**Background**
Lettuce growers cover young beds with low film tunnels. The film lies on hoops made from straight fibreglass rods. Two people now bend and plant the rods by hand, which is slow and hard on the back. A small workshop that builds farm machines to order for single growers wants a self-propelled, walk-behind tunnel hoop setter that one person can run. It expects to sell 60 a year.

**Goals**
- Plant hoops across a bed 1,200 mm wide and 180 mm high, with their feet 50 to 100 mm inside the bed's edges and at least 120 mm deep.
- Take rods 2,200 mm long and 11 or 12 mm thick. Bowing a 12 mm rod takes about 2,100 N at its crown.
- Plant four hoops a minute, about 600 mm apart.
- Carry 60 kg of rods.
- Travel between beds at 2.5 km/h or more, and cross headlands that slope up to 10 degrees.

**Constraints**
- It runs in the furrows beside the bed. Their centres lie 1,500 to 1,700 mm apart and their floors are 220 mm wide and often wet.
- It must pass over plants standing 250 mm above the bed.
- Dry mass is 320 kg at most, for a small trailer.
- An operator 1.6 m tall must see the bed ahead over the machine.
- If the operator lets go, the machine must stop and stay braked, and the planting motion must stop.
- It works outdoors in mud and rain at up to 35 °C, and is hosed down.
- Growers repair it themselves with hand tools and parts from a farm dealer.
- Material and bought parts should cost no more than €6,000 a machine.

## Design

**What the field asks of the machine**

At the brief's limits, 320 kg plus 60 kg of rods weighs 3,730 N. A 10 degree slope takes 650 N. Rolling in wet soil, at 0.15 of the weight, takes 560 N. The drive must therefore push with about 1,200 N. The head must press with 2,100 N at the crown of a 12 mm rod.

**1. Crawlers behind, free wheels in front**

Four wheels would be cheaper. With 1,400 N on a 76 mm tyre and a contact 120 mm long, the soil sees about 150 kPa. A crawler 130 mm wide, with idlers 321 mm apart, brings that to 34 kPa. So two rubber crawlers drive at the rear, and two 400 mm wheels swivel in front. Each crawler rocks 10 degrees either way on its axle. A latch holds each fork straight along the bed.

**2. Two side frames joined by sliding beams**

A fixed portal would suit one furrow spacing only. Here the right side frame runs on two 38.1 mm square beams, on needle rollers, and two T-handled screws clamp it. The gauge goes from 1,290 to 1,740 mm. The rear beam also slides in its sleeves, to keep the head over the bed's middle.

The beams have 2.7 mm walls. The rods' weight, doubled for bumps, adds about 490 N under the left front wheel at the widest gauge. On a lever of 617 mm to the inner rail that is 300 N m. With the frame's own weight I allow 400 N m in the front beam. Over a section modulus of 4,000 mm³ that is 100 MPa, well inside S235. The rear beam, which carries the head, is still to be calculated.

**3. One engine, one gearbox, a chain in each leg**

Hydraulic wheel motors would need a larger pump and hoses across the sliding gauge. Instead, a 2.3 kW petrol engine drives a bought gearbox by V-belt. Each rear leg is a 152 x 51 mm tube that serves as a closed chain case. The right output turns a sleeve in which a hexagon bar slides as the gauge changes.

- **Speed:** 1,800 rpm / 2 / 5.5 / 1.875 = 87 rpm. At 600 mm a turn that is 3.1 km/h.
- **Push:** 120 N m on each axle over a radius of 95.5 mm gives 2,500 N, against 1,200 N needed.
- **Chain:** 120 N m over the 60.7 mm pitch radius pulls about 2,000 N on 08B chain.
- **Axle:** 1,400 N, doubled for bumps, on a lever of 73.5 mm to the near bearing's middle gives 206 N m, or 134 MPa in the 25 mm C45 seat. Its fatigue, with the drive torque and the notch at the collar, has to be worked out before release.
- **Brake:** On the gearbox input it would hold nothing out of gear. So it sits behind the gears, on a shaft geared 2:1 to the side clutches. There 40 N m x 2 x 1.875 / 0.0955 m holds 1,570 N at the tracks, in every gear and in neutral, against 650 N.

**4. A lying cylinder and a bell crank press the head down**

An upright cylinder with the head's 250 mm stroke, built as compactly as the one chosen, would put its upper eye at about 1,610 mm. That is in the middle of the operator's view. So the cylinder lies in the top beam, with a stroke of only 88 mm, and pulls a bell crank with arms of 110 and 300 mm.

At 7 MPa, a 40 mm bore with a 20 mm rod pulls 6,500 N. With the crank's angles, that leaves about 2,140 N at the top of the stroke and 2,400 N at the bottom.

**5. Cams bend the rod within the same stroke**

Separate cylinders for the two bending arms would need more valves and some sequencing. Instead, a slotted plate on each post guides a KR22 cam follower on the arm. In the first 105 mm of stroke the arm swings down. For the last 145 mm it stays upright, so the rod's end goes straight in.

The cams push the sliders outward, by an estimated 2,700 N. A 47 mm needle roller, level with each arm's pivot, passes this to the guide channel. The cam plates are 450 HB wear steel, because the followers run on their edges.

The upright arms hold the rod's ends about 1,070 mm apart, 65 mm inside each edge of the bed.

**6. Loading and letting go**

The bulk of the rods lies on the front rack. A few lie on the rear hangers, against an end stop. A rod rolled over the hangers' tips falls down two chutes to hooked jaws. The operator pushes it in past leaf springs, which keep it there. A hand lever opens both jaws by cable. Their seats are arcs about the pivots, so the rod's force does not open them.

**7. Controls that fall back to stop**

At the working place, one hand holds a travel lever and the other steers with a tiller. Releasing the travel lever drops the belt clutch out and puts the brake on. The head's valve centres itself when its lever is released. Two switches stop the engine if the clutch goes in while the head is down.

The machine is driven from the working place. The knob on the clutch lever, outside the left leg, also puts the clutch in and takes the brake off, but only while it is pushed. A notched clutch lever at the front handlebar would leave the brake off when let go, and a machine that rolls away can run someone over. The handlebar serves to move the machine by hand on level ground: squeezing both its levers frees the tracks, and letting go brakes them again.

The clutch passes about 13 N m, against the engine's rated 12.2 N m, so it slips at the engine's peak.

**8. Bought parts**

Engine, gearbox, hydraulic unit, cylinder, tracks, wheels, bearings, chains, belts, levers and cable fittings are bought. At 60 machines a year, no casting or press tool of our own pays back.

**Making**

- **Frame, gantry and arms:** S235 tube, sawn and drilled, then MIG-welded and painted.
- **Brackets, cams, gussets and covers:** laser-cut plate and sheet, folded where needed.
- **Knees, guard rail and handlebar:** bent tube.
- **Track axles and top shafts:** C45, turned, with milled keyways.
- **Bearing housings:** 6061 aluminium, milled and bored, because the bearing and seal must share one axis.
- **Idler halves:** spun DC01 sheet on turned hubs.
- **Chain slippers and carriage rollers:** acetal, which runs on steel without grease.

**Cables and hoses**

Two hoses run from the power unit up the outside of the left post to the cylinder. Every sheath is held at both ends. No cable runs to the sliding right frame. Those to the head, and the hoses, are cut 70 mm longer than their run, to follow the rear beam's shift, up to 70 mm within the brief's furrows. The muffler has a heat shield, and its tail pipe blows down into the furrow, away from hoses and leads.

**Assembly**

1. Weld and paint the frames.
2. Close each chain on the bench, lower it into its leg with both sprockets, and slide in the shafts.
3. Put each crawler's inner side plate on its axle, build the rest inside the endless track and slide it on. Fit the casters.
4. Mount clutch, gearbox, pump, engine and belts.
5. Clamp the beams and slide the right side on.
6. Build the head in the gantry, bolt it to the rear beam's hangers, then add arms and rod hangers.
7. Fit covers, levers, hoses and cables.

For service, plugs at both ends of a leg give a hand access to the sprockets. A screw outside the leg tensions the chain. Engine and pump slide in 20 mm slots to tension the belts.

**Check against the brief**

| Target | Verdict |
|---|---|
| Feet 50 to 100 mm inside the edges | Met only within 15 mm of the bed's middle, at about 65 mm; the tracks can wander 18 mm in the furrow, so it needs row guides, which aren't in the model yet |
| 120 mm deep | To be tested; estimated 150 mm |
| 12 mm rod, 2,100 N | To be tested; 2,140 to 2,400 N by calculation, before friction; if the losses, still to be worked out, exceed the 2% spare at the top, bore or pressure must rise |
| Four hoops a minute | To be tested; the head takes about 2.7 s, loading is by hand; the 600 mm spacing is judged by eye until the sprocket, which turns once in 600 mm, gets a mark |
| 60 kg of rods | To be tested; front beam at 100 MPa, rear beam still to be calculated |
| 2.5 km/h | Met, 3.1 km/h |
| 10 degree slope | Push and brake suffice; balance and the tracks' hold on wet soil to be tested |
| Furrow centres 1,500 to 1,700 mm | Met, 1,290 to 1,740 mm |
| Furrow floor 220 mm | Met, 184 mm over the track's tension lugs |
| Plants 250 mm high | Met, about 320 mm under the steering levers |
| 320 kg dry | To be weighed; estimates run from 250 to 286 kg |
| View over the machine | To be tested, from eyes at about 1,490 mm; the top beam is at 1,285 mm, but the raised crank and the fin beside it reach up to 1,460 mm, and a few thin cables about 1,570 mm; they must come lower if they hide the bed |
| Stops and brakes when let go | Met; the brake holds 1,570 N against 650 N, in gear or out, the front handlebar has no drive, and the head's valve centres itself |
| Mud, rain, 35 °C, hosing | To be tested; chains enclosed, bearings sealed; oil heat in the 1.2 l tank not yet calculated |
| Repair by the grower | To be tested; standard chain, belts and bearings |
| €6,000 | Not costed, and a priced parts list must come first; served by bought drive units, sawn tube, laser-cut plate and a single cylinder, but a gearbox with its brake behind the gears costs more |

**Weak spots**

- While both levers at the front handlebar are squeezed, the brake holds neither track, so they must not be used together on a slope. This stays open: the buyer must agree to that rule, or the track axles need a brake. The pull that moves the machine by hand has to be tested.
- The front handlebar's grips are only about 600 mm above the ground; the bar has to be turned up.
- In working gear the engine could overload the 160 N m coupling if a track jams. Normally the track slips first, but the clutch lets through 13 x 2 x 19 = about 490 N m, so a torque limiter must be added.
- The head suits one bed width.

design.py (build123d, millimetres) builds the pieces and their assembly, and ends with product, the parts list, where each made piece names the folder of its shop programs. Its other words: bodies: what moves as one, the first standing still; joins: how the copies of a body hold; joints: a tree, each at 0 in the pose drawn; stops: copies that meet at the end of a range; loops: pins that close a linkage; couples: gears, screws, belts and cables; followers: pushed along until they touch; rolls: how it runs on the floor; springs: their two ends; cables: drawn only; order: each copy with the way it comes from, and how far; show: about six seconds of the product at work; along: threaded on before the wire is fixed; bends: pressed aside as the other moves; carries: the load of its use; yearly: how many are made in a year; spec: the ratings, loads, sizes and flows of such a product; drives: what moves each axis; tools: tool points with their payload. Part 1 of 6:

FILE: design.py
"""Self-propelled tunnel hoop setter: a portal carrier on two wheels and two crawlers, with a hydraulic planting head."""

from functools import cache
from math import acos, atan2, cos, degrees, dist, hypot, pi, radians, sin, sqrt, tan

from build123d import *

# The machine travels toward -y. Its left side, with the engine, is +x. The crawler axles lie at y = 0.

X, Y, Z = Vector(1, 0, 0), Vector(0, 1, 0), Vector(0, 0, 1)
BOTH = (1, -1)  # left, right
FOOT = (Align.CENTER, Align.CENTER, Align.MIN)

# ---- Stock ----
T1, T2, T3, T5, T6, T8, T10, T16, T19, T25 = 1.52, 2.28, 3.04, 4.76, 6.35, 7.94, 9.53, 15.88, 19.05, 25.4
TUBE, WALL, THICK_WALL, CORNER = 31.75, 2.1, 3, 3.5
BEAM, SLEEVE, SOCKET, SLEEVE_WALL = 38.1, 44.45, 50.8, 2.7
SLEEVE_PLAY = (SLEEVE - BEAM) / 2 - SLEEVE_WALL  # a side; a socket has the same round a caster bar
PIPE = 25.4
EDGE, END_FLOAT = 0.5, 0.2  # lead-in chamfer; play that keeps bearings unclamped
SEAT_GRIP, SHAFT_GRIP, SLIP_FIT = 0.02, 0.01, 0.02  # a bearing's turning ring is pressed (N7 or k5), and its still ring slides (G7 or g6)
CLEAR = {5: 5.5, 6: 6.6, 8: 9, 10: 11}
SHEAR_HOLE, HANDLE_HOLE, GUIDE_HOLE, AXLE_HOLE = 6.1, 8.2, 8.5, 10.5  # close holes for bolts and axles
PIN, LARGE_PIN, PIVOT_HOLE, BUSH_HOLE, SPRING_PIN = 12, 16, 12.2, 22.5, 6
TAB_W, TAB_REACH, ADJUSTER, WIRE_HOLE = 22, 24, 8, 3  # where a cable's sheath ends, and its wire
LINER, LINER_L, LARGE_LINER_L = 1, 8, 15  # wall and lengths of the head's PTFE-lined bushes, ISO 3547

# ---- Side frames ----
SIDE, WHEEL_X = 720, 820
FRONT, TOP = -821, 920
POST_Y, TOP_Z = FRONT + TUBE / 2, TOP - TUBE / 2
LEG_W, LEG_D, LEG_WALL, LEG_FOOT, LEG_TOP = 152.4, 50.8, T5, 200, 968
LEG_FRONT, LEG_OUT = -LEG_W / 2, SIDE + LEG_D / 2
RAIL_LENGTH = LEG_FRONT - FRONT
KNEE_TOP, KNEE_Y, KNEE_FOOT, KNEE_R = 528, -345, 210, 130
LOW_TUBE_H, LOW_TUBE_Z = 50.8, 265
DECK_RAIL_H = 19.05
DECK_Z = KNEE_TOP + DECK_RAIL_H
DECK_TOP = DECK_Z + T3
DECK_IN, DECK_OUT, DECK_FRONT, DECK_REAR, DECK_LIP, DECK_NOTCH = 622, 795, -829, -80, 22, 10
WEIGHT_W, WEIGHT_L, WEIGHT_X, WEIGHT_Y = 135, 380, -727, -580
WEIGHT_PEGS, PEG_D, PEG_H, WEIGHT_HOLE = [(-25, -140), (-25, 120)], 19.05, 80, 21
LEG_WEIGHT_Y, LEG_WEIGHT_Z, LEG_WEIGHT_BOLT, WEIGHT_CLIP_BOLTS = -153, 645, (-19, -32), [(94, -10), (94, -56)]
WEIGHT_CLIP_X = -SIDE + LEG_D / 2 + T8
STIFFENER_D, STIFFENER_Z, STIFFENER_MITRE = 50.8, (570, 868), 35  # its top passes under the gantry's sleeve as the gauge narrows
ROPE_HOOK_Z = 808

# ---- Top frame and gauge slide ----
REAR_Y, MID_Y, RACK_Y = LEG_W / 2 + TUBE / 2, -250, -672
INNER_W, INNER_H, INNER_Z, INNER_PASSES = 25.4, 63.5, 910, (42, 26)
LEFT_INNER, RIGHT_INNER, RIGHT_END = 203, -420, -280
LEFT_END = LEFT_INNER - INNER_W / 2
RAIL_IN = SIDE - TUBE / 2
INNER_FRONT = FRONT + TUBE
BEAM_Z, BEAM_GAP = 900, T2 + SLEEVE / 2
BEAM_ROWS = [(FRONT, -1), (REAR_Y + TUBE / 2, 1)]  # the face that carries each beam, and the way it looks
FRONT_BEAM, REAR_BEAM = (-600, 585), (-705, 705)
LONG_SLEEVE, SHORT_SLEEVE, SLEEVE_X, SET_BOLT_PITCH = 150, 110, 335, 76
BRACKET_X, BRACKET_W, BRACKET_H = -355, 150, 96
GUIDE_ROLLER, GUIDE_LENGTH, GUIDE_PLAY = (8, 24, 15), 39.5, 0.2  # bore, outside and width of a NATR8 track roller
BRACKET_BOLTS = [(x, s * ((BEAM + GUIDE_ROLLER[1]) / 2 + GUIDE_PLAY)) for x in (-55, 55) for s in (-1, 1)]
NARROW, WIDEN = 350, 100  # gauge travel from the 1,640 drawn
GUIDE_ROD_Y, GUIDE_ROD_Z, COLLAR_D, COLLAR_W = -570, 899, 40, 16
GUIDE_ROD = (RIGHT_INNER - INNER_W / 2 - COLLAR_W - 2, RAIL_IN - NARROW)
BRACE_D, BRACE_RUN, BRACE_RISE = 22.225, 214, 238
BENT_BRACE = [(0, 0, 0), (0, 0, TOP - TUBE - PIPE / 2 - DECK_TOP), (220, 0, TOP - TUBE - PIPE / 2 - DECK_TOP)]
GUARD_X, GUARD_FRONT, GUARD_R, SWITCH_YS = 835, -720, 50.8, (-625, 0)
GUARD_RAIL = [(SIDE + TUBE / 2 - GUARD_X, GUARD_FRONT, 0), (0, GUARD_FRONT, 0), (0, REAR_Y, 0), (LEG_OUT + T1 - GUARD_X, REAR_Y, 0)]

# ---- Chain drive in the legs ----
# Shafts, sprockets, bearings and seals lie inside the legs
AXLE_Z, CHAIN_CENTRES = 300, 614.5  # 120 links lie on these centres with 1.6 of slack, which the slipper takes up
SHAFT_Z = AXLE_Z + CHAIN_CENTRES
CHAIN_PITCH, PINION_TEETH, WHEEL_TEETH, CHAIN_ROLLER = 12.7, 16, 30, 8.5  # ISO 08B
SHAFT_D, COLLAR, CHAIN_HUB, CHAIN_HUB_D, HUB_LIP, HUB_LIP_D = 25, 30, 38, 48, 2, 33  # only the lips touch the bearings
KEY_W, KEY_H, KEY_L, KEY_DEPTH, KEYWAY_TO = 8, 7, 32, 4, 15.8  # DIN 6885
LEG_BEARING, HUB_BEARING = (25, 52, 15, 33.6), (20, 47, 14, 28.6)  # 6205, 6204
STACK = CHAIN_HUB / 2 + LEG_BEARING[2]
HOUSING_H, HOUSING_W, FLANGE, BOSS_D, BOSS_H, SPIGOT_D, SPIGOT_H, SEAL_D, SEAL_W = 100, 130, 7, 72, 20, 62, 4, 42, 7
HOUSING_R, LEG_BORE = 10, SPIGOT_D + 0.1
LEG_FACED, FACED_H = 49.8, 108  # the leg is milled to this width where the housings lie
HOUSING_SEAT = STACK - LEG_FACED / 2 + END_FLOAT
HOUSING_BOLT, HOUSING_BOLTS = 5, [(a, b) for a in (-37, 37) for b in (-52, 52)]
END_GAP, END_THREAD, END_DRILL, WASHER_D = 0.5, 24, 30, 32
HEX, HEX_BORE, HEX_PILOT, HEX_FROM, HEX_DEPTH, CROSS_PIN = 22.225, 22.4, 22, 50, 30, 15
JOINT_D, JOINT_L, COUPLING_D, COUPLING_L = 42, 95, 55, 76
SLIPPER_PIVOT, SLIPPER_W, SLIPPER_EYE = (-58, 845), 31.75, 12  # it lies on the front run, which is slack in forward travel
SLIPPER_R, SLIPPER_CROWN, SLIPPER_BOW, SLIPPER_TAIL_R, SLIPPER_SET = 500, (18, -170), (2, -13), 40, 3.2
SLIPPER_Z, SLIPPER_SCREW = 645, 70  # the screw's 36 of travel take up 15 of chain
SLIPPER_GROOVE = (10.5, 3, 20, 32)  # width, depth, straight length and ends
DRIVE_TUBE, DRIVE_HUB, DRIVE_SPIGOT, DRIVE_FROM, RIGHT_OUTPUT = 34.925, 30, 8, -222, 398
DRIVE_TO, LEFT_OUTPUT = RIGHT_OUTPUT - JOINT_L, SIDE - HEX_FROM - COUPLING_L
HEX_BAR = (-SIDE + HEX_FROM + JOINT_L - HEX_DEPTH, -84)

# ---- Crawlers, about the axle ----
TRACK_W, TRACK_BODY, LUG, TRACK_LINKS, TRACK_PITCH, TRACK_CORD = 130, 14, 20, 24, 60, 7.5
SPROCKET_R, SPROCKET_TIP, SPROCKET_TEETH, SPROCKET_HUB, SPROCKET_HUB_D = 88, 101, 10, 34, 50
IDLER_R, ROLLER_R, IDLER_Y = 100, 52, 160.5
IDLER_Z, ROLLER_Z = (TRACK_BODY + LUG + r - AXLE_Z for r in (IDLER_R, ROLLER_R))
TRACK_WHEELS = [(-IDLER_Y, IDLER_Z), (IDLER_Y, IDLER_Z), (0, ROLLER_Z)]
HUB_L, HUB_D, INSIDE = 100, 57.15, 114  # INSIDE: between track plates, and between fork arms
HUB_BORE = HUB_D - 2 * T8
SEAL_LAND, HUB_SEAT = 25, HUB_BEARING[2] + SEAL_W + 1  # a 25 x 47 x 7 lip seal lies in front of each bearing, with grease between them
HUB_SHOULDER = HUB_L / 2 - HUB_SEAT
CUP_AT, CUP_DEPTH, CUP_R, CUP_HOLE = 24, 30, 7, 57.5
PILLOW_V, PILLOW_H, PILLOW_PITCH, PILLOW_FOOT = SPROCKET_HUB, 36.5, 105, 15  # UCP205
AXLE_END = WHEEL_X - SIDE + 1.5 * SPROCKET_HUB
ROCK, ROCK_PIN_R, ROCK_PIN_D, ROCK_PIN_HOLE, TENSION = 10, 80, 19.05, 19.45, 10
ROCK_SLOT, ROCK_SLOT_ARC = 22, ROCK - 1  # the pin touches the slot only at its ends
PUSH_D, PUSH_L, PUSH_AT, PUSH_BOLT, PUSH_LUG_Y = 25.4, 23, 15, 70, -100

# ---- Front wheels and casters ----
TYRE_R, TYRE_W, RIM_R, RIM_W, TREAD_BLOCKS = 200, 76, 135, 56, 40
WHEEL_Y, STEM_Y, CROWN_Z, FORK_W, DROPOUT = -835, -745, 436, 42, 225
SOCKET_Z, SWIVEL_Y = KNEE_TOP - SOCKET / 2, STEM_Y + SLEEVE_PLAY
SOCKET_OUT, FRONT_SOCKET, REAR_SOCKET, PINCH_X = 792, 94, 140, 774
CASTER_BAR, CASTER_END, CASTER_BOLT_X = 185, 885, 860
HEAD_TUBE_Z, HEAD_TUBE_L, HEAD_TUBE_BORE = 470, 66, 32  # foot and length over the bushes' flanges
STEM_BUSH_L, STEM_FLANGE_D, STEM_FLANGE = 20, 39, 3.5  # ISO 2795
LATCH_Y, LATCH_Z, LATCH_DIP, LATCH_L, LATCH_W, LATCH_TAIL, LATCH_HOOK = -750, 490, 28, 150, 18, 36, 70
LATCH_X, LATCH_ANCHOR = CASTER_END + 0.5 + T10 / 2, (-695, 467)
LATCH_LIFT, LATCH_STOP_R = 85, 26  # 34 past centre, so that the spring holds the latch up

# ---- Engine, gearbox and hydraulic power unit ----
CRANK_Y, CRANK_Z, PUMP_Y, PUMP_Z, INPUT_Y, INPUT_Z = -228, 650, -565, 622, -110, 900
ENGINE_BOLTS = [(x, y) for x in (652, 768) for y in (CRANK_Y - 85, CRANK_Y + 85)]
PUMP_BOLTS = [(x, y) for x in (640, 682) for y in (PUMP_Y - 45, PUMP_Y + 45)]
DECK_SLOT = 20  # engine and pump slide to tension the belts
DRIVE_BELT_X, PUMP_BELT_X, BELT_H, BELT_W, BELT_UNDER = 587, 567, 8, 13, 7.6  # A section
ENGINE_PULLEY, INPUT_PULLEY, PUMP_PULLEY, TENSION_PULLEY, PULLEY_BORE = 42, 76, 50, 38, 20  # outside radii
GEARBOX_X, GEARBOX_W, TOP_GEAR = 480, 140, 5.5
GEARBOX_BOLTS = [(x, z) for x in (-50, 50) for z in (-58, 42)]
SELECTOR = (525, -15)
CLUTCH_Y, CLUTCH_TUBE, CLUTCH_D = -100, 22.225, 15.875
CLUTCH_SWING, CLUTCH_GIVE = 20, 4  # it is drawn out, as it rests; over the last 4 the belt is taut and the clutch spring gives
CLUTCH_BORE = CLUTCH_TUBE - 2 * THICK_WALL
CLUTCH_Z, CLUTCH_ARM_X, CLUTCH_TUBE_X = TOP + CLUTCH_TUBE / 2, 610, 644
CLUTCH_CRANK_X = CLUTCH_ARM_X - T6 - 0.5
CLUTCH_ARM, CLUTCH_ARM_W, CLUTCH_HANG, CLUTCH_HOOK, RETURN_HOOK, SPRING_LUG = 190, 30, -119, 168, 110, (641, -28, 777)
CLUTCH_LOBE, CLUTCH_LOBE_AT, CLUTCH_DOG, CLUTCH_EYE, CLUTCH_EYE_AT = 70, -55, (40, -CLUTCH_ARM_W / 2 - 5), 62, 35  # on the crank, from the arm
SPRING_LUG_THREAD, SPRING_LUG_DRILL = 9, 13
CLUTCH_TAB_Y, CLUTCH_TAB_Z = -310, 856
CLUTCH_LEVER_X, CLUTCH_LEVER, CLUTCH_LEVER_W, CLUTCH_LEAN = LEG_OUT + FLANGE + 4.5 + T8 / 2, 110, 24, 20
BRAKE_EYE, BRAKE_TAB_Y, CLUTCH_STOP, CLUTCH_TOE, CLUTCH_TOE_W = 60, -290, 34, 36, 20
SWITCH_REACH, SWITCH_L = 13, 42  # from a plunger switch's tip to its tab, and to its lead
BELT_GUARD_X, BELT_GUARD_SCREWS, BELT_GUARD_TOP, BELT_GUARD_BROW = 551, [(632, -480), (632, -355)], (568, MID_Y), -322
BELT_SHIELD = [(66, 884), (66, 640), (-68, 557)]
BELT_KEEPERS, KEEPER_PIN_L = [(CRANK_Y + 28, CRANK_Z - 40), (-285, 720), (-148, 687)], 45  # 3 off the taut belt

# ---- Covers and controls ----
HOOD_X = (310, 650)
COVER_BACK, COVER_SCREW_Y = 85, 97
COVER_FOOT = [(COVER_BACK, TOP + T1 / 2), (REAR_Y + 15, TOP + T1 / 2)]
HOOD = [(MID_Y - 14, TOP + T1 / 2), (MID_Y + 14, TOP + T1 / 2), (-105, 1020), (COVER_BACK, 1020), *COVER_FOOT]
HOOD_SCREWS, HOOD_GROMMET = [(x, y) for y in (MID_Y - 4, COVER_SCREW_Y) for x in (345, 615)], (490, -140)
GUARD_IN = 655
GUARD = [(-186, TOP + T1 / 2), (-158, TOP + T1 / 2), (-85, 1080), (-15, 1080), (COVER_BACK, 1000), *COVER_FOOT]
GUARD_SCREWS, RIVET_NUT = [(675, COVER_SCREW_Y), (725, COVER_SCREW_Y), (SIDE, -174)], 7
TABLE_IN, TABLE_REAR, TABLE_H = 565, -545, 34
TRAY = (680, -683)
HANDLE_X, HANDLE_Y, HANDLE_Z, HANDLE_D, HANDLE_HALF, HANDLE_L, HANDLE_R, HANDLE_DIP = 665, -880, 770, 22.225, 165, 355, 110, 28
HANDLE_STEM, HANDLE_SOCKET, HANDLE_BOLT_Y, STEM_FRONT, SOCKET_FRONT, SOCKET_REAR = 28.575, 34.925, -843, -903, -856, -790
HANDLE_HALF_PATH = [(2, 0, 0), (HANDLE_HALF, 0, 0), (HANDLE_HALF, -HANDLE_L, 0)]
GRIP_L, GRIP_D, REAR_GRIP_Z, REAR_GRIP_L = 130, 32, 1168, 175
RELEASE_LEVER, THROTTLE_LEVER, TRIP_LEVER = (55, 985), (700, 800), (250, 1218)
LEVER_BOLTS, SHEATH_STOP, SHEATH_MOUTH, WIRE_H = (-18, 18), 75, 95, 21
LEVER_SWING, TRIP_SWING, TILLER_SWING, RELEASE_SWING, THROTTLE_SWING = 75, 30, 30, 65, 50

# ---- Gantry ----
# The head is built for one bed width, 1,200. The gauge follows the furrows, and the rear beam slides in its sleeves to keep the head over the bed's middle.
POST_X, HEAD_Y, POST_W, POST_D, POST_FOOT, GANTRY_TOP = 646, 290, 38.1, 50.8, 390, 1285
POST_FRONT, POST_REAR = HEAD_Y - POST_D / 2, HEAD_Y + POST_D / 2
POST_HOLES, HANGER_BOLTS, CAM_BOLTS, CROSS_BAR_Z = range(400, 1051, 50), (850, 950), (600, 750), 550
# Each M8 bolt bears on a sleeve, which passes the tube's far wall and clamps its near wall to the plate
POST_HOLE, CRUSH_D, CRUSH_WALL, CRUSH_PROUD = 13, 12.7, WALL, 1.3
TOP_BEAM_D, TOP_BEAM_H = 76.2, 50.8
POST_TOP, GANTRY_END = GANTRY_TOP - TOP_BEAM_H, POST_X + POST_W / 2
TOP_BEAM_ENDS, CHEEK_X, CHEEK_Z = (116, -322), (-360, 154), (1228, 1304)
FIN_X, FIN_W, FIN_H = 115, 60, 156
CHANNEL, CHANNEL_WALL, CHANNEL_FOOT, CHANNEL_BACK = 50.8, 3.175, 610, POST_X - POST_W / 2
TRAVEL_LEVER, TRAVEL_RISE, TRAVEL_HANDLE_D = (715, HEAD_Y + GRIP_D / 2 + 12), 48, 20  # behind the left rear grip
TILLER, TILLER_REACH = (500, 1244), 34  # x and z of the rear steering lever, and how far it stands behind the top beam
THROTTLE_PLATE_Y, STAY_AT, STRIKER_D, STRIKER_L = HEAD_Y + 10, (-72, 1212), 12.7, 72

# ---- Rod racks ----
ROD_D, ROD_L, HOLDER_D, HOLDER_W, HOLDER_FOOT, HOLDER_TOP = 11, 2200, 15.875, 160, 645, 1200
HOLDER = [(0, 0, HOLDER_TOP - HOLDER_FOOT), (0, 0, 0), (0, HOLDER_W, 0), (0, HOLDER_W, HOLDER_TOP - HOLDER_FOOT)]
HOLDERS = [(470, RACK_Y + (TUBE + HOLDER_D) / 2), (-600, INNER_FRONT + HOLDER_D / 2)]
HANGER_Z, HANGER_DROP, HANGER_OUT, FOOT_BOLTS = 1100, 135, 300, (1116, 1166)
HOLDER_R, HANGER_R = 65, 30
CHUTE_Y, CHUTE_W, CHUTE_TIP, CHUTE_SLOPE, CHUTE_TOE = 472, 24, 1025, 12, 16  # its front edge, width and top; its ramp ends so far behind the rod in the jaws
HANGER = [(0, 0, 0), (0, HANGER_OUT, 0), (0, HANGER_OUT, -HANGER_DROP), (0, CHUTE_Y + CHUTE_W - POST_REAR - T8, -HANGER_DROP)]
STOP_X, STOP_Z, STOP_ARM_END, STOP_PINCH_X, STOP_BAR = -ROD_L / 2, 948, -1030, -1005, 250  # it slides out for rods up to 2,400

# ---- Planting head, drawn raised ----
CRANK_PIVOT, CRANK_LONG, CRANK_SHORT, CRANK_UP, CRANK_DOWN = (-235, 1251), 300, 110, 32, -18
CRANK_BOSS, RAM_BORE, RAM_ROD, RAM_EYE = 34.925, 40, 20, 30
CRANK_Y0, LINK_Y, CYLINDER_BASE = 317.5, 327.5, (96, 1286)
PIN_SEAT, PIN_JOURNAL, PIN_HEAD, PIN_TIP, CLIP_GROOVE = PIN + 0.03, PIN - 0.03, (18, 3), 4, 1.15  # the link's pins: r6 where pressed in, f7 in the bush
LINK_PIN_GRIP, LUG_PIN_GRIP = (LINK_Y + T8 + 0.3 - y for y in (CRANK_Y0, HEAD_Y + BEAM / 2))
CARRIAGE_Z, LUG_Z, SLIDER_X, SLIDER_FOOT, SLIDER_TOP, ROLLER_ZS = 1108, 1146, 555, 855, 1175, (930, 1150)
CARRIAGE_HALF, CARRIAGE_ROLLER_D, CARRIAGE_ROLLER_W, STUD_D = 525, 44, 20, 15.8
THRUST_PIN, THRUST_D, THRUST_W = 20, 47, 25  # a NATR20 track roller takes each cam's outward push to the channel's web
THRUST_X, THRUST_FORK, THRUST_LUG_R = CHANNEL_BACK - CHANNEL_WALL - GUIDE_PLAY - THRUST_D / 2, THRUST_W + 0.5 + T3, 18
ARM_Y, ARM_Z, ARM_L, ARM_TAIL, ARM_BUSH, ARM_SWING = 352, 880, 450, 110, 22.225, 88
ARM_FRONT, ARM_BUSH_L = ARM_Y - TUBE / 2, TUBE + 4
ARCH_D, ARCH_R, ARCH_HALF, ARCH_TOP, ARCH_STAY_X, ARCH_GUIDE_AT = 25.4, 800, 32, 1096, 60, 22
ARM_CRANK, ARM_CRANK_DIP, CAM_ROLLER_D, CAM_ROLLER_W, CAM_STUD = 63, 35, 22, 13.2, 10  # a KR22 cam follower
CAM_SLOT, CAM_SLOPE, CAM_NOSE = 23.5, 25, 20  # the slot's width, the fall of its ramp, and the radius into its upright part
JAW_AT, KEEPER_AT, SADDLE_AT = 315, 347, 440  # along the arm
JAW_PIVOT, JAW_REACH, JAW_HORN, JAW_TOP, JAW_OPEN = (34, 20), 62, (-10, 30), 72, 20  # rearward and up from the arm's axis
JAW_EYE, JAW_SLOT, JAW_SLOT_END, NIPPLE_D = (JAW_HORN[0], 23), 3.175, JAW_HORN[0] + 4, 6.35  # the wire's barrel nipple swivels in the forked horn
KEEPER_T, KEEPER_W, KEEPER_ROOT, KEEPER_END = 0.38, 26, -8, 90
KEEPER_SCREWS = [(x, KEEPER_END - 7) for x in (-7, 7)]
KEEPER = [(KEEPER_END - 1, KEEPER_ROOT - KEEPER_T / 2), (KEEPER_END - 14, KEEPER_ROOT - KEEPER_T / 2), (42, -36.5), (39, -31)]
SADDLE_D, SADDLE_L = 12.7, 76


def polar(centre, radius, angle):
    return centre[0] + radius * cos(radians(angle)), centre[1] + radius * sin(radians(angle))


def heading(a, b):
    return degrees(atan2(b[1] - a[1], b[0] - a[0]))


def pitch_radius(teeth):
    return CHAIN_PITCH / 2 / sin(pi / teeth)


CRANK_END, ROD_EYE = polar(CRANK_PIVOT, CRANK_LONG, CRANK_UP), polar(CRANK_PIVOT, CRANK_SHORT, CRANK_UP + 90)
LUG_PIN = (20, LUG_Z)
LINK_L, CYLINDER_L = dist(CRANK_END, LUG_PIN), dist(ROD_EYE, CYLINDER_BASE)
RAM_STROKE = CYLINDER_L - dist(polar(CRANK_PIVOT, CRANK_SHORT, CRANK_DOWN + 90), CYLINDER_BASE)
CRANK_LOW = polar(CRANK_PIVOT, CRANK_LONG, CRANK_DOWN)
HEAD_STROKE = LUG_Z - CRANK_LOW[1] + sqrt(LINK_L**2 - (CRANK_LOW[0] - LUG_PIN[0]) ** 2)
CAM_ROLLER = polar((SLIDER_X, ARM_Z), ARM_CRANK, 180 + ARM_CRANK_DIP)
CAM_LOW = polar((SLIDER_X, ARM_Z - HEAD_STROKE), ARM_CRANK, 180 + ARM_CRANK_DIP - ARM_SWING)
ROD_Y, ROD_Z = ARM_Y + JAW_PIVOT[0], ARM_Z + JAW_PIVOT[1] - JAW_REACH + ROD_D / 2 + 0.1
LATCH_STOPS = [polar(polar((LATCH_Y, LATCH_Z), LATCH_STOP_R, tail), LATCH_W / 2 + 5, tail + side) for tail, side in ((LATCH_DIP - LATCH_LIFT, -90), (LATCH_DIP, 90))]  # up, down
TENSION_AT = polar((CLUTCH_Y, CLUTCH_Z), CLUTCH_ARM, CLUTCH_HANG)  # inside the belt; with the clutch in, it presses the front run 54 outward


# ---- Sketches and features that many pieces share ----
def place(at, z=Z, x=None):
    return Plane(at, x_dir=x, z_dir=z).location


def bore(at, along, d, depth):
    """A hole in the part being built."""
    with Locations(Plane(at, z_dir=along)):
        Cylinder(d / 2, depth, align=FOOT, mode=Mode.SUBTRACT)


def boss(at, along, d, height):
    with Locations(Plane(at, z_dir=along)):
        Cylinder(d / 2, height, align=FOOT)


def block(xs, ys, zs, radius=0, mode=Mode.ADD):
    """A box between the given limits, with all edges rounded."""
    with BuildPart(mode=Mode.PRIVATE) as box:
        with Locations(tuple(sum(s) / 2 for s in (xs, ys, zs))):
            Box(*(abs(b - a) for a, b in (xs, ys, zs)))
        if radius:
            fillet(box.edges(), radius)
    add(box.part, mode=mode)


def outline(corners, plane=Plane.XY):
    """A polygon; a third number at a corner is its radius."""
    with BuildSketch(plane, mode=Mode.PRIVATE) as shape:
        with BuildLine():
            Polyline([c[:2] for c in corners], close=True)
        make_face()
        for c in corners:
            if len(c) > 2 and c[2]:
                fillet(shape.vertices().sort_by_distance((c[0], c[1], 0))[0], c[2])
    return shape.sketch


def oblong(us, vs, radius=0):
    return [(us[0], vs[0], radius), (us[1], vs[0], radius), (us[1], vs[1], radius), (us[0], vs[1], radius)]


def wrap(circles, grow=0, plane=Plane.XY):
    """The shape inside a string drawn round circles (u, v, radius), which are listed anticlockwise; a negative radius presses on its back."""
    circles = [(u, v, r + grow) for u, v, r in circles]
    pairs = list(zip(circles, circles[1:] + circles[:1]))
    normals = [heading(a, b) - degrees(acos((a[2] - b[2]) / dist(a[:2], b[:2]))) for a, b in pairs]
    with BuildSketch(plane, mode=Mode.PRIVATE) as shape:
        with BuildLine():
            for (a, b), before, after in zip(pairs, normals[-1:] + normals[:-1], normals):
                ThreePointArc(*(polar(a, a[2], before + ((after - before) % 360 - 360 * (a[2] < 0)) * f) for f in (0, 0.5, 1)))
                Line(polar(a, a[2], after), polar(b, b[2], after))
        make_face()
    return shape.sketch


def box_section(w, h, wall, plane):
    with BuildSketch(plane, mode=Mode.PRIVATE) as section:
        RectangleRounded(w, h, max(CORNER, wall + 1))
        RectangleRounded(w - 2 * wall, h - 2 * wall, max(CORNER - wall, 1), mode=Mode.SUBTRACT)
    return section.sketch


def ring(d, hole, plane=Plane.XY):
    with BuildSketch(plane, mode=Mode.PRIVATE) as section:
        Circle(d / 2)
        if hole:
            Circle(hole / 2, mode=Mode.SUBTRACT)
    return section.sketch


def hexagon(flats, plane=Plane.XY, turn=0):
    with BuildSketch(plane, mode=Mode.PRIVATE) as section:
        RegularPolygon(flats / 2, 6, major_radius=False, rotation=turn)
    return section.sketch


def strip(line, t, radius):
    """The corners of a folded sheet's section, from its centre line."""
    ways = [heading(a, b) for a, b in zip(line, line[1:])]
    ways = ways[:1] + ways + ways[-1:]
    edges = {1: [], -1: []}
    for point, before, after in zip(line, ways, ways[1:]):
        turn = (after - before + 180) % 360 - 180
        for s in edges:
            corner = polar(point, t / 2 / cos(radians(turn / 2)), before + turn / 2 + 90 * s)
            edges[s].append((*corner, 0 if not turn else radius if turn * s > 0 else radius + t))
    return edges[1] + edges[-1][::-1]


ACROSS = {"X": Plane.YZ, "Y": Plane.XZ, "Z": Plane.XY}
WAY = {"X": X, "Y": Y, "Z": Z}


def box_tube(axis, length, w=TUBE, h=TUBE, wall=WALL, holes=()):
    """Rectangular tube from the origin along an axis; holes are (at, along, d, depth)."""
    with BuildPart() as tube:
        extrude(box_section(w, h, wall, ACROSS[axis]), length, dir=WAY[axis])
        for hole in holes:
            bore(*hole)
    return tube.part


def round_bar(axis, length, d, hole=0, holes=()):
    with BuildPart() as bar:
        extrude(ring(d, hole, ACROSS[axis]), length, dir=WAY[axis])
        for cross_hole in holes:
            bore(*cross_hole)
    return bar.part


def bush(axis, length, d, hole):
    """A turned sleeve, chamfered inside and out."""
    with BuildPart() as turned:
        extrude(ring(d, hole, ACROSS[axis]), length, dir=WAY[axis])
        chamfer(turned.edges().filter_by(GeomType.CIRCLE), EDGE)
    return turned.part


def plate(axis, t, shape, holes=()):
    """A flat piece, square to an axis, with its middle plane through the origin; holes are (u, v, d)."""
    with BuildPart() as flat:
        with BuildSketch(ACROSS[axis]):
            add(outline(shape) if isinstance(shape, list) else shape)
            for u, v, d in holes:
                with Locations((u, v)):
                    Circle(d / 2, mode=Mode.SUBTRACT)
        extrude(amount=t / 2, both=True)
    return flat.part


def bent_bar(points, radius, d, wall=0, square=False):
    with BuildPart() as bar:
        with BuildLine() as path:
            FilletPolyline(points, radius=radius)
        start = Plane(points[0], x_dir=X if square else None, z_dir=Vector(points[1]) - Vector(points[0]))
        sweep(box_section(d, d, wall, start) if square else ring(d, d - 2 * wall if wall else 0, start), path.wire())
    return bar.part


def spin(profile, mode=Mode.ADD):
    """Revolves corners (radius, z) about z."""
    revolve(outline(profile, Plane.XZ), Axis.Z, mode=mode)


def stepped(steps, edge=EDGE):
    """A shaft's half section from steps (d, z from, z to); each outside corner is chamfered, and a step lower than that is a ramp."""
    half = []
    for before, (d, a, b), after in zip([(0,)] + steps, steps, steps[1:] + [(0,)]):
        half += [(max(d / 2 - edge, before[0] / 2), a), (d / 2, a + edge)] if before[0] < d else [(d / 2, a)]
        half += [(d / 2, b - edge), (max(d / 2 - edge, after[0] / 2), b)] if after[0] < d else [(d / 2, b)]
    return list(dict.fromkeys(half))


def shaft(steps):
    spin([(0, steps[0][1]), *stepped(steps), (0, steps[-1][2])])


def drilled(z, way, d, depth):
    """A blind hole on the axis, with the drill's point."""
    spin([(0, z), (d / 2, z), (d / 2, z + way * depth), (0, z + way * (depth + 0.3 * d))], Mode.SUBTRACT)


def tapped(z, way, d=10, core=8.5):
    drilled(z, way, core, END_DRILL)
    bore((0, 0, z), way * Z, d, END_THREAD)


def key_seat(z):
    with BuildSketch(Plane.YZ.offset(SHAFT_D / 2 - KEY_DEPTH), mode=Mode.PRIVATE) as seat:
        with Locations((0, z)):
            SlotOverall(KEY_L, KEY_W, rotation=90)
    extrude(seat.sketch, KEY_H, mode=Mode.SUBTRACT)


def keyed_bore(z0, z1, d=SHAFT_D, w=KEY_W, to=KEYWAY_TO):
    bore((0, 0, z0), Z, d, z1 - z0)
    block((0, to), (-w / 2, w / 2), (z0, z1), mode=Mode.SUBTRACT)


def bearing_tube(d, length, through, size):
    """A tube with a seat for a bearing and its seal in each end, about its middle."""
    seat, depth, end = (size[1] - SEAT_GRIP) / 2, HUB_SEAT, length / 2
    half = [(through / 2, end - depth), (seat, end - depth), (seat, end - EDGE), (seat + EDGE, end), (d / 2 - EDGE, end), (d / 2, end - EDGE)]
    spin(half + [(r, -z) for r, z in half[::-1]])


# ---- Side frames ----
def make_leg():
    """The rear leg is the chain case. Both its ends are open, under plugs, so that a hand reaches each sprocket."""
    with BuildPart() as leg:
        extrude(box_section(LEG_D, LEG_W, LEG_WALL, Plane.XY), LEG_TOP - LEG_FOOT)
        for z in (AXLE_Z - LEG_FOOT, SHAFT_Z - LEG_FOOT):
            for s in BOTH:
                block((s * LEG_FACED / 2, s * LEG_D), (-LEG_W, LEG_W), (z - FACED_H / 2, z + FACED_H / 2), mode=Mode.SUBTRACT)
            bore((-LEG_D / 2, 0, z), X, LEG_BORE, LEG_D)
            for up, y in HOUSING_BOLTS:
                bore((-LEG_D / 2, y, z + up), X, HOUSING_BOLT, LEG_D)
        bore((-LEG_D / 2, 0, AXLE_Z - ROCK_PIN_R - LEG_FOOT), X, ROCK_PIN_HOLE, LEG_D)
        bore((-LEG_D / 2, SLIPPER_PIVOT[0], SLIPPER_PIVOT[1] - LEG_FOOT), X, PIN, LEG_D)
        bore((0, LEG_FRONT, SLIPPER_Z - LEG_FOOT), Y, CLEAR[10], LEG_WALL + 1)
    return leg.part


def make_leg_stiffener():
    """Up the back of the right leg; its foot is mitred."""
    with BuildPart() as stiffener:
        extrude(box_section(TUBE, STIFFENER_D, WALL, Plane.XY.offset(-STIFFENER_D)), STIFFENER_Z[1] - STIFFENER_Z[0] + STIFFENER_D)
        split(bisect_by=Plane.XY.rotated((STIFFENER_MITRE, 0, 0)))
    return stiffener.part


def make_rock_pin():
    """It is welded into both walls of the leg."""
    return round_bar("Z", WHEEL_X - INSIDE / 2 - SIDE + LEG_D / 2, ROCK_PIN_D)


KNEE = [(0, 0, 0), (0, KNEE_Y - (STEM_Y + SLEEVE + SOCKET / 2), 0), (0, KNEE_Y - (STEM_Y + SLEEVE + SOCKET / 2), KNEE_FOOT - KNEE_TOP + TUBE / 2)]


def make_knee():
    return bent_bar(KNEE, KNEE_R, TUBE, WALL, square=True)


def make_low_tube():
    return box_tube("Y", LEG_FRONT - KNEE_Y - TUBE / 2, TUBE, LOW_TUBE_H)


def make_deck_rail():
    return box_tube("Y", RAIL_LENGTH, TUBE, DECK_RAIL_H)


def make_top_rail():
    """The hole takes the tall guard's rivet nut on the left, and vents the tube on the right."""
    return box_tube("Y", RAIL_LENGTH, holes=[((0, GUARD_SCREWS[2][1] - FRONT, TUBE / 2), -Z, RIVET_NUT, 5)])


def make_front_post():
    return box_tube("Z", TOP - TUBE - DECK_TOP)


def make_post_gusset():
    return plate("X", T5, [(0, 0), (40, 0), (40, -6), (6, -6, 30), (6, -40), (0, -40)])


def make_deck_gusset():
    """From the knee's bend up to the deck rail, under the engine; about the knee's corner."""
    return plate("X", T3, [(-95, 15, 3), (-95, -16, 3), (-30, -50, 90), (-4, -135, 3), (16, -135, 3), (22, -60, 90), (55, 15, 3)])


def make_tube_cap():
    return plate("Z", T1, oblong((-TUBE / 2, TUBE / 2), (-TUBE / 2, TUBE / 2), CORNER))


def make_front_socket():
    return box_tube("X", FRONT_SOCKET, SOCKET, SOCKET, SLEEVE_WALL, [((SOCKET_OUT - PINCH_X, -SOCKET / 2, 0), Y, CLEAR[10], 5)])


def make_rear_socket():
    return box_tube("X", REAR_SOCKET, SOCKET, SOCKET, SLEEVE_WALL, [((SOCKET_OUT - PINCH_X, 0, -SOCKET / 2), Z, CLEAR[10], 5)])


def make_engine_deck():
    """Origin: under the post, on the deck rail. The outer and front edges are folded down; the outer one is notched beside the caster."""
    out, inner, relief = DECK_OUT - SIDE, DECK_IN - SIDE, 2 * T3 + 2
    with BuildPart() as deck:
        extrude(outline(strip([(inner, T3 / 2), (out - T3 / 2, T3 / 2), (out - T3 / 2, T3 - DECK_LIP)], T3, T3), Plane.XZ.offset(POST_Y - DECK_REAR)), DECK_REAR - DECK_FRONT - relief, dir=-Y)
        nose = DECK_FRONT - POST_Y + T3 / 2
        extrude(outline(strip([(nose + 20, T3 / 2), (nose, T3 / 2), (nose, T3 - DECK_LIP)], T3, T3), Plane.YZ.offset(inner)), out - inner - relief, dir=X)
        with BuildSketch():
            with Locations(*[(x - SIDE, y - POST_Y) for x, y in ENGINE_BOLTS + PUMP_BOLTS]):
                SlotCenterToCenter(DECK_SLOT, CLEAR[8], rotation=90)
        extrude(amount=T3, mode=Mode.SUBTRACT)
        block((out - T3, out), [STEM_Y - POST_Y + s * SLEEVE / 2 for s in BOTH], (T3 - DECK_LIP, T3 - DECK_LIP + DECK_NOTCH), mode=Mode.SUBTRACT)
        for x, y in BELT_GUARD_SCREWS:
            bore((x - SIDE, y - POST_Y, 0), Z, RIVET_NUT, T3)
    return deck.part


def make_weight_deck():
    corners = oblong((-WEIGHT_W / 2, WEIGHT_W / 2), (FRONT - WEIGHT_Y, WEIGHT_L / 2), 12)
    return plate("Z", T3, corners, [(x, y, PEG_D + 0.3) for x, y in WEIGHT_PEGS])


def make_weight_peg():
    return round_bar("Z", PEG_H, PEG_D)


def make_counterweight():
    return plate("Z", T25, oblong((-WEIGHT_W / 2, WEIGHT_W / 2), (-WEIGHT_L / 2, WEIGHT_L / 2), 20), [(x, y, WEIGHT_HOLE) for x, y in WEIGHT_PEGS])


def make_leg_weight():
    return plate("X", T19, oblong((-76, 76), (-88, 88), 14), [(-38, 62, 20), (*LEG_WEIGHT_BOLT, 8)])


def make_weight_clip():
    corners = [(-42, -60, 8), (114, -72, 8), (114, 6, 8), (-42, -6, 8)]
    return plate("X", T5, corners, [(y, z, CLEAR[8]) for y, z in (LEG_WEIGHT_BOLT, *WEIGHT_CLIP_BOLTS)])


def make_weight_pad():
    """On the right leg, under the clip, for its two bolts."""
    return plate("X", T8, oblong((80, 112), (-70, 4), 4), [(y, z, 8) for y, z in WEIGHT_CLIP_BOLTS])


# ---- Top frame ----
def make_front_cross_tube():
    return box_tube("X", RAIL_IN - LEFT_END)


def make_rear_cross_tube():
    """It holds the left leg upright against the rear beam."""
    holes = [((x - LEFT_END, y - REAR_Y, TUBE / 2), -Z, RIVET_NUT, 5) for x, y in HOOD_SCREWS[2:] + GUARD_SCREWS[:2]]
    return box_tube("X", LEG_OUT - LEFT_END, wall=THICK_WALL, holes=holes)


def make_rack_cross_tube():
    return box_tube("X", RAIL_IN - LEFT_END - INNER_W)


def make_hood_cross_tube():
    start = LEFT_END + INNER_W
    holes = [((x - start, y - MID_Y, s * TUBE / 2), -s * Z, RIVET_NUT, 5) for (x, y), s in zip([*HOOD_SCREWS[:2], BELT_GUARD_TOP], (1, 1, -1))]
    return box_tube("X", RAIL_IN - start, holes=holes)


def make_front_cross_arm():
    return box_tube("X", RAIL_IN + RIGHT_END)


def make_rear_cross_arm():
    """It holds the right leg upright against the rear beam."""
    return box_tube("X", LEG_OUT + RIGHT_END, wall=THICK_WALL)


def make_inner_rail():
    """The cross shaft and the guide rod pass through it."""
    passes = zip((0, GUIDE_ROD_Y), (SHAFT_Z, GUIDE_ROD_Z), INNER_PASSES)
    return box_tube("Y", LEG_W / 2 - INNER_FRONT, INNER_W, INNER_H, holes=[((-INNER_W / 2, y - INNER_FRONT, z - INNER_Z), X, d, INNER_W) for y, z, d in passes])


BRACE_LEAN, BRACE_LENGTH = degrees(atan2(BRACE_RUN, BRACE_RISE)), hypot(BRACE_RUN, BRACE_RISE)


def make_brace():
    """Mitred to the post below and to the cross tube above."""
    with BuildPart() as brace:
        extrude(ring(BRACE_D, BRACE_D - 2 * WALL, Plane.XY.offset(-BRACE_D)), BRACE_LENGTH + 2 * BRACE_D)
        split(bisect_by=Plane((0, 0, 0), z_dir=(-cos(radians(BRACE_LEAN)), 0, sin(radians(BRACE_LEAN)))))
        split(bisect_by=Plane((0, 0, BRACE_LENGTH), z_dir=(-sin(radians(BRACE_LEAN)), 0, -cos(radians(BRACE_LEAN)))))
    return brace.part


def make_bent_brace():
    return bent_bar(BENT_BRACE, KNEE_R, PIPE, WALL)


def make_guard_rail():
    with BuildPart() as rail:
        add(bent_bar(GUARD_RAIL[::-1], GUARD_R, PIPE, WALL))
        for y in SWITCH_YS:
            bore((0, y, PIPE / 2), -Z, CLEAR[8], PIPE)
    return rail.part


def make_gearbox_plate():
    return plate("Y", T5, oblong((-68, 68), (-74, 58), 10), [(x, z, CLEAR[10]) for x, z in GEARBOX_BOLTS])


def make_rod_holder():
    return bent_bar(HOLDER, HOLDER_R, HOLDER_D)


def make_table():
    """A shallow box, open below; origin in the middle of its rim."""
    w, l, relief = (SIDE + TUBE / 2 - TABLE_IN - T1) / 2, (TABLE_REAR - FRONT - T1) / 2, 2 * T1
    with BuildPart() as table:
        for plane, half, other in ((Plane.XZ, w, l), (Plane.YZ, l, w)):
            section = strip([(-half, 0), (-half, TABLE_H), (half, TABLE_H), (half, 0)], T1, T1)
            extrude(outline(section, plane), other - relief, both=True)
    return table.part


# ---- Gauge slide ----
def make_front_beam():
    return box_tube("X", FRONT_BEAM[1] - FRONT_BEAM[0], BEAM, BEAM, SLEEVE_WALL)


def make_rear_beam():
    return box_tube("X", REAR_BEAM[1] - REAR_BEAM[0], BEAM, BEAM, SLEEVE_WALL)


def sleeve(length):
    holes = [((length / 2 + s * SET_BOLT_PITCH / 2, 0, SLEEVE / 2), -Z, CLEAR[10], 5) for s in BOTH]
    return box_tube("X", length, SLEEVE, SLEEVE, SLEEVE_WALL, holes)


def make_long_sleeve():
    return sleeve(LONG_SLEEVE)


def make_short_sleeve():
    return sleeve(SHORT_SLEEVE)


def make_sleeve_pad():
    return plate("Y", T2, oblong((-65, 65), (-12, 12), 3))


def make_bracket_back():
    return plate("Y", T5, oblong((-BRACKET_W / 2, BRACKET_W / 2), (-BRACKET_H / 2, BRACKET_H / 2), 14), [(x, z, CLEAR[8]) for x, z in BRACKET_BOLTS])


def make_bracket_face():
    holes = [(x, z, CLEAR[8]) for x, z in BRACKET_BOLTS] + [(0, 0, CLEAR[10])]
    return plate("Y", T5, oblong((-BRACKET_W / 2, BRACKET_W / 2), (-BRACKET_H / 2, BRACKET_H / 2), 14), holes)


def make_guide_spacer():
    """Between the two rollers on a bracket's bolt, which run over the beam's side walls."""
    return bush("Z", GUIDE_LENGTH - 2 * GUIDE_ROLLER[2], T19, GUIDE_HOLE)


def make_guide_rod():
    return round_bar("X", GUIDE_ROD[1] - GUIDE_ROD[0], PIPE, PIPE - 2 * WALL)


# ---- Chain drive ----
def make_bearing_housing():
    """Origin: the face that lies on the leg. It holds a 6205 bearing, and a 30 x 42 x 7 lip seal or a cap."""
    with BuildPart() as housing:
        extrude(outline(oblong((-HOUSING_H / 2, HOUSING_H / 2), (-HOUSING_W / 2, HOUSING_W / 2), HOUSING_R)), FLANGE)
        boss((0, 0, FLANGE), Z, BOSS_D, BOSS_H - FLANGE)
        boss((0, 0, 0), -Z, SPIGOT_D, SPIGOT_H)
        bore((0, 0, -SPIGOT_H), Z, LEG_BEARING[1] + SLIP_FIT, SPIGOT_H + HOUSING_SEAT)
        bore((0, 0, 0), Z, SEAL_D, BOSS_H)
        for a, b in HOUSING_BOLTS:
            bore((a, b, 0), Z, CLEAR[HOUSING_BOLT], FLANGE)
        circles = housing.edges().filter_by(GeomType.CIRCLE).group_by(Axis.Z)
        chamfer(circles[0] + circles[-1], EDGE)
    return housing.part


# Only the bearing at the collar is pressed on. The sprocket and the far bearing slide on, and the end bolt clamps all three.
CHAIN_SEATS = [(SHAFT_D - SLIP_FIT, END_GAP - STACK, CHAIN_HUB / 2), (SHAFT_D + SHAFT_GRIP, CHAIN_HUB / 2, STACK)]
AXLE_STEPS = [*CHAIN_SEATS, (COLLAR, STACK, AXLE_END - 3 * SPROCKET_HUB), (SHAFT_D - 0.03, AXLE_END - 3 * SPROCKET_HUB, AXLE_END - END_GAP)]
AXLE_KEYS = (0, WHEEL_X - SIDE)
TOP_SHAFT_STEPS = [*CHAIN_SEATS, (COLLAR, STACK, HEX_FROM), (PIPE, HEX_FROM, HEX_FROM + HEX_DEPTH)]


def make_track_axle():
    """Origin: the middle of the leg."""
    with BuildPart() as axle:
        shaft(AXLE_STEPS)
        tapped(AXLE_STEPS[0][1], 1)
        tapped(AXLE_STEPS[-1][2], -1)
        for z in AXLE_KEYS:
            key_seat(z)
    return axle.part


def make_top_shaft():
    """Origin: the middle of the leg. Its inner end is a 22.2 hexagon."""
    with BuildPart() as top:
        shaft(TOP_SHAFT_STEPS)
        tapped(TOP_SHAFT_STEPS[0][1], 1)
        key_seat(0)
        shoulder = Plane.XY.offset(HEX_FROM)
        extrude(ring(COLLAR, 0, shoulder) - hexagon(HEX, shoulder), HEX_DEPTH, mode=Mode.SUBTRACT)
        bore((0, -HEX, HEX_FROM + CROSS_PIN), Y, CLEAR[6], 2 * HEX)
    return top.part


def make_end_washer():
    return plate("Z", T5, ring(WASHER_D, AXLE_HOLE))


SLIPPER_CENTRE = (SLIPPER_CROWN[0] - SLIPPER_R, SLIPPER_CROWN[1])

def make_chain_slipper():
    """A long bowed blade, about the pin from which it hangs. A screw in the groove in its back centres it, and swings it into the chain."""
    r, (lead, trail) = SLIPPER_EYE, SLIPPER_BOW
    with BuildSketch() as face:
        with BuildLine():
            eye = CenterArc((0, 0), r, lead, 180 - lead)
            bow = CenterArc(SLIPPER_CENTRE, SLIPPER_R, lead, trail - lead)
            tail = JernArc(bow @ 1, bow % 1, SLIPPER_TAIL_R, -38)
            Line(eye @ 0, bow @ 0)
            Polyline(tail @ 1, (-r, (tail @ 1).Y), eye @ 1)
        make_face()
    width, depth, run, cutter = SLIPPER_GROOVE
    with BuildPart() as blade:
        add(plate("X", SLIPPER_W, face.sketch, [(0, 0, PIVOT_HOLE)]))
        with BuildSketch(Plane.YZ):
            with Locations((depth - r - cutter / 2, SLIPPER_Z - SLIPPER_PIVOT[1])):
                SlotCenterToCenter(run, cutter, rotation=90)
        extrude(amount=width / 2, both=True, mode=Mode.SUBTRACT)
    return blade.part


def hexagon_bar(length, *pins):
    with BuildPart() as bar:
        extrude(hexagon(HEX), length)
        for z in pins:
            bore((0, -HEX, z), Y, CLEAR[6], 2 * HEX)
    return bar.part


def make_hexagon_bar():
    return hexagon_bar(HEX_BAR[1] - HEX_BAR[0], CROSS_PIN)


def make_drive_stub():
    """From the drive sleeve into the universal joint on the gearbox."""
    return hexagon_bar(2 * HEX_DEPTH, CROSS_PIN, HEX_DEPTH + CROSS_PIN)


def make_drive_tube():
    return round_bar("Z", DRIVE_TO - DRIVE_FROM - 2 * DRIVE_HUB, DRIVE_TUBE, DRIVE_TUBE - 2 * WALL)


DRIVE_HUB_STEPS = [(34.5, 0, DRIVE_HUB), (30.5, DRIVE_HUB, DRIVE_HUB + DRIVE_SPIGOT)]


def make_drive_hub():
    """At the gearbox its cross hole takes a spring pin; at the sliding end it takes grease."""
    with BuildPart() as hub:
        shaft(DRIVE_HUB_STEPS)
        extrude(hexagon(HEX_BORE), DRIVE_HUB + DRIVE_SPIGOT, mode=Mode.SUBTRACT)
        bore((0, -DRIVE_TUBE / 2, CROSS_PIN), Y, SPRING_PIN, DRIVE_TUBE)
    return hub.part


# ---- Crawlers ----
def make_track_sprocket():
    tooth = [(SPROCKET_R - 4, -13), (SPROCKET_TIP, -6, 3), (SPROCKET_TIP, 6, 3), (SPROCKET_R - 4, 13)]
    with BuildSketch() as face:
        Circle(SPROCKET_R)
        with PolarLocations(0, SPROCKET_TEETH):
            add(outline(tooth))
        with PolarLocations(55, 5):
            Circle(16, mode=Mode.SUBTRACT)
    return plate("Z", T16, face.sketch, [(0, 0, SPROCKET_HUB_D + 0.3)])


SPROCKET_HUB_STEPS = [(SPROCKET_HUB_D, -SPROCKET_HUB / 2, SPROCKET_HUB / 2)]


def make_sprocket_hub():
    with BuildPart() as hub:
        shaft(SPROCKET_HUB_STEPS)
        bore((0, 0, -SPROCKET_HUB / 2), Z, SHAFT_D, SPROCKET_HUB)
        chamfer(hub.edges().filter_by(GeomType.CIRCLE).group_by(SortBy.RADIUS)[0], EDGE)
        keyed_bore(-SPROCKET_HUB / 2, SPROCKET_HUB / 2)
    return hub.part


def make_idler_hub():
    with BuildPart() as hub:
        bearing_tube(HUB_D, HUB_L, HUB_BORE, HUB_BEARING)
    return hub.part


def cup(radius):
    """A spun wheel half, open toward +z."""
    with BuildPart() as half:
        spin(strip([(CUP_HOLE / 2, T2 / 2), (radius - T2 / 2, T2 / 2), (radius - T2 / 2, CUP_DEPTH)], T2, CUP_R))
    return half.part


def make_idler_cup():
    return cup(IDLER_R)


def make_roller_cup():
    return cup(ROLLER_R)


WHEEL_AXLE_STEPS = [(HUB_BEARING[0] - SLIP_FIT, -INSIDE / 2, INSIDE / 2)]


def make_wheel_axle():
    with BuildPart() as axle:
        shaft(WHEEL_AXLE_STEPS)
        for s in BOTH:
            tapped(s * INSIDE / 2, -s)
    return axle.part


def make_axle_spacer():
    """The hub's seal runs on it; retaining compound fixes and seals it on the axle."""
    return bush("Z", INSIDE / 2 - HUB_SHOULDER - HUB_BEARING[2] - END_FLOAT, SEAL_LAND, HUB_BEARING[0])


def track_plate(s):
    """The side plate on the s side of a crawler, about the axle. Its flange carries a pillow block."""
    ledge, fold, half = -PILLOW_H, -PILLOW_H - 2 * T5, 80
    corners = [(-half, fold - 6), (-IDLER_Y - 48, IDLER_Z + 22, 42), (-IDLER_Y - 48, IDLER_Z - 42, 42), (0, ROLLER_Z - 24, 200),
               (IDLER_Y + 40, IDLER_Z - 40, 50), (IDLER_Y + 40, IDLER_Z + 48, 60), (half, fold - 6)]
    middle = s * (INSIDE + T5) / 2
    swing = CenterArc((0, 0), ROCK_PIN_R, -90 - ROCK_SLOT_ARC, 2 * ROCK_SLOT_ARC)
    with BuildPart() as side:
        with BuildSketch(Plane.YZ.offset(middle)):
            add(outline(corners))
            with Locations(TRACK_WHEELS[0]):
                SlotCenterToCenter(2 * TENSION, CLEAR[10], mode=Mode.SUBTRACT)
            with Locations(*TRACK_WHEELS[1:]):
                Circle(CLEAR[10] / 2, mode=Mode.SUBTRACT)
            SlotArc(swing, ROCK_SLOT, mode=Mode.SUBTRACT)
        extrude(amount=T5 / 2, both=True)
        extrude(outline(strip([(middle, fold - 6), (middle, ledge - T5 / 2), (s * 17, ledge - T5 / 2)], T5, T5), Plane.XZ), half, both=True)
        for y in (-PILLOW_PITCH / 2, PILLOW_PITCH / 2):
            bore((s * PILLOW_V, y, ledge), -Z, CLEAR[10], T5)
    return side.part


def make_left_track_plate():
    return track_plate(1)


def make_right_track_plate():
    return track_plate(-1)


def make_tension_lug():
    return plate("Y", T10, oblong((-PUSH_AT, PUSH_AT), (-14, 14), 1), [(0, 0, 10)])


def make_tension_collar():
    return bush("Z", PUSH_L, PUSH_D, AXLE_HOLE)


# ---- Casters ----
def make_caster_bar():
    """Its open outer end is a socket for a row guide; on a front bar the hole takes that socket's bolt."""
    return box_tube("X", CASTER_BAR, SLEEVE, SLEEVE, SLEEVE_WALL, [((CASTER_BAR - CASTER_END + CASTER_BOLT_X, -SLEEVE / 2, 0), Y, CLEAR[10], 5)])


def make_head_tube():
    return bush("Z", HEAD_TUBE_L - 2 * STEM_FLANGE, SLEEVE, HEAD_TUBE_BORE)


STEM_STEPS = [(SHAFT_D, 0, T10), (COLLAR, T10, HEAD_TUBE_Z - CROWN_Z), (SHAFT_D - 0.06, HEAD_TUBE_Z - CROWN_Z, HEAD_TUBE_Z - CROWN_Z + HEAD_TUBE_L + END_FLOAT)]


def make_fork_stem():
    with BuildPart() as stem:
        shaft(STEM_STEPS)
        tapped(STEM_STEPS[-1][2], -1)
    return stem.part


def make_fork_crown():
    """About the stem. The latch rides up either flank of its ear, and drops into the notch."""
    half, notch, gap = INSIDE / 2 + T8, LATCH_X - WHEEL_X, T10 / 2 + 0.6
    under = LATCH_Z - LATCH_W / 2 / cos(radians(LATCH_DIP)) - CROWN_Z - T10
    root = LATCH_Y - SWIVEL_Y - under / tan(radians(LATCH_DIP))
    corners = [(-half, 30, 4), (-half, -30, 4), (20, -30, 20), (notch - 16, root - 28, 4), (notch - gap, root - 28), (notch - gap, root),
               (notch + gap, root), (notch + gap, root - 28), (notch + 16, root - 20, 10), (notch + 36, root + 28, 50), (notch + 22, 4, 30), (half, 30, 4)]
    return plate("Z", T10, corners, [(0, 0, SHAFT_D + 0.3)])
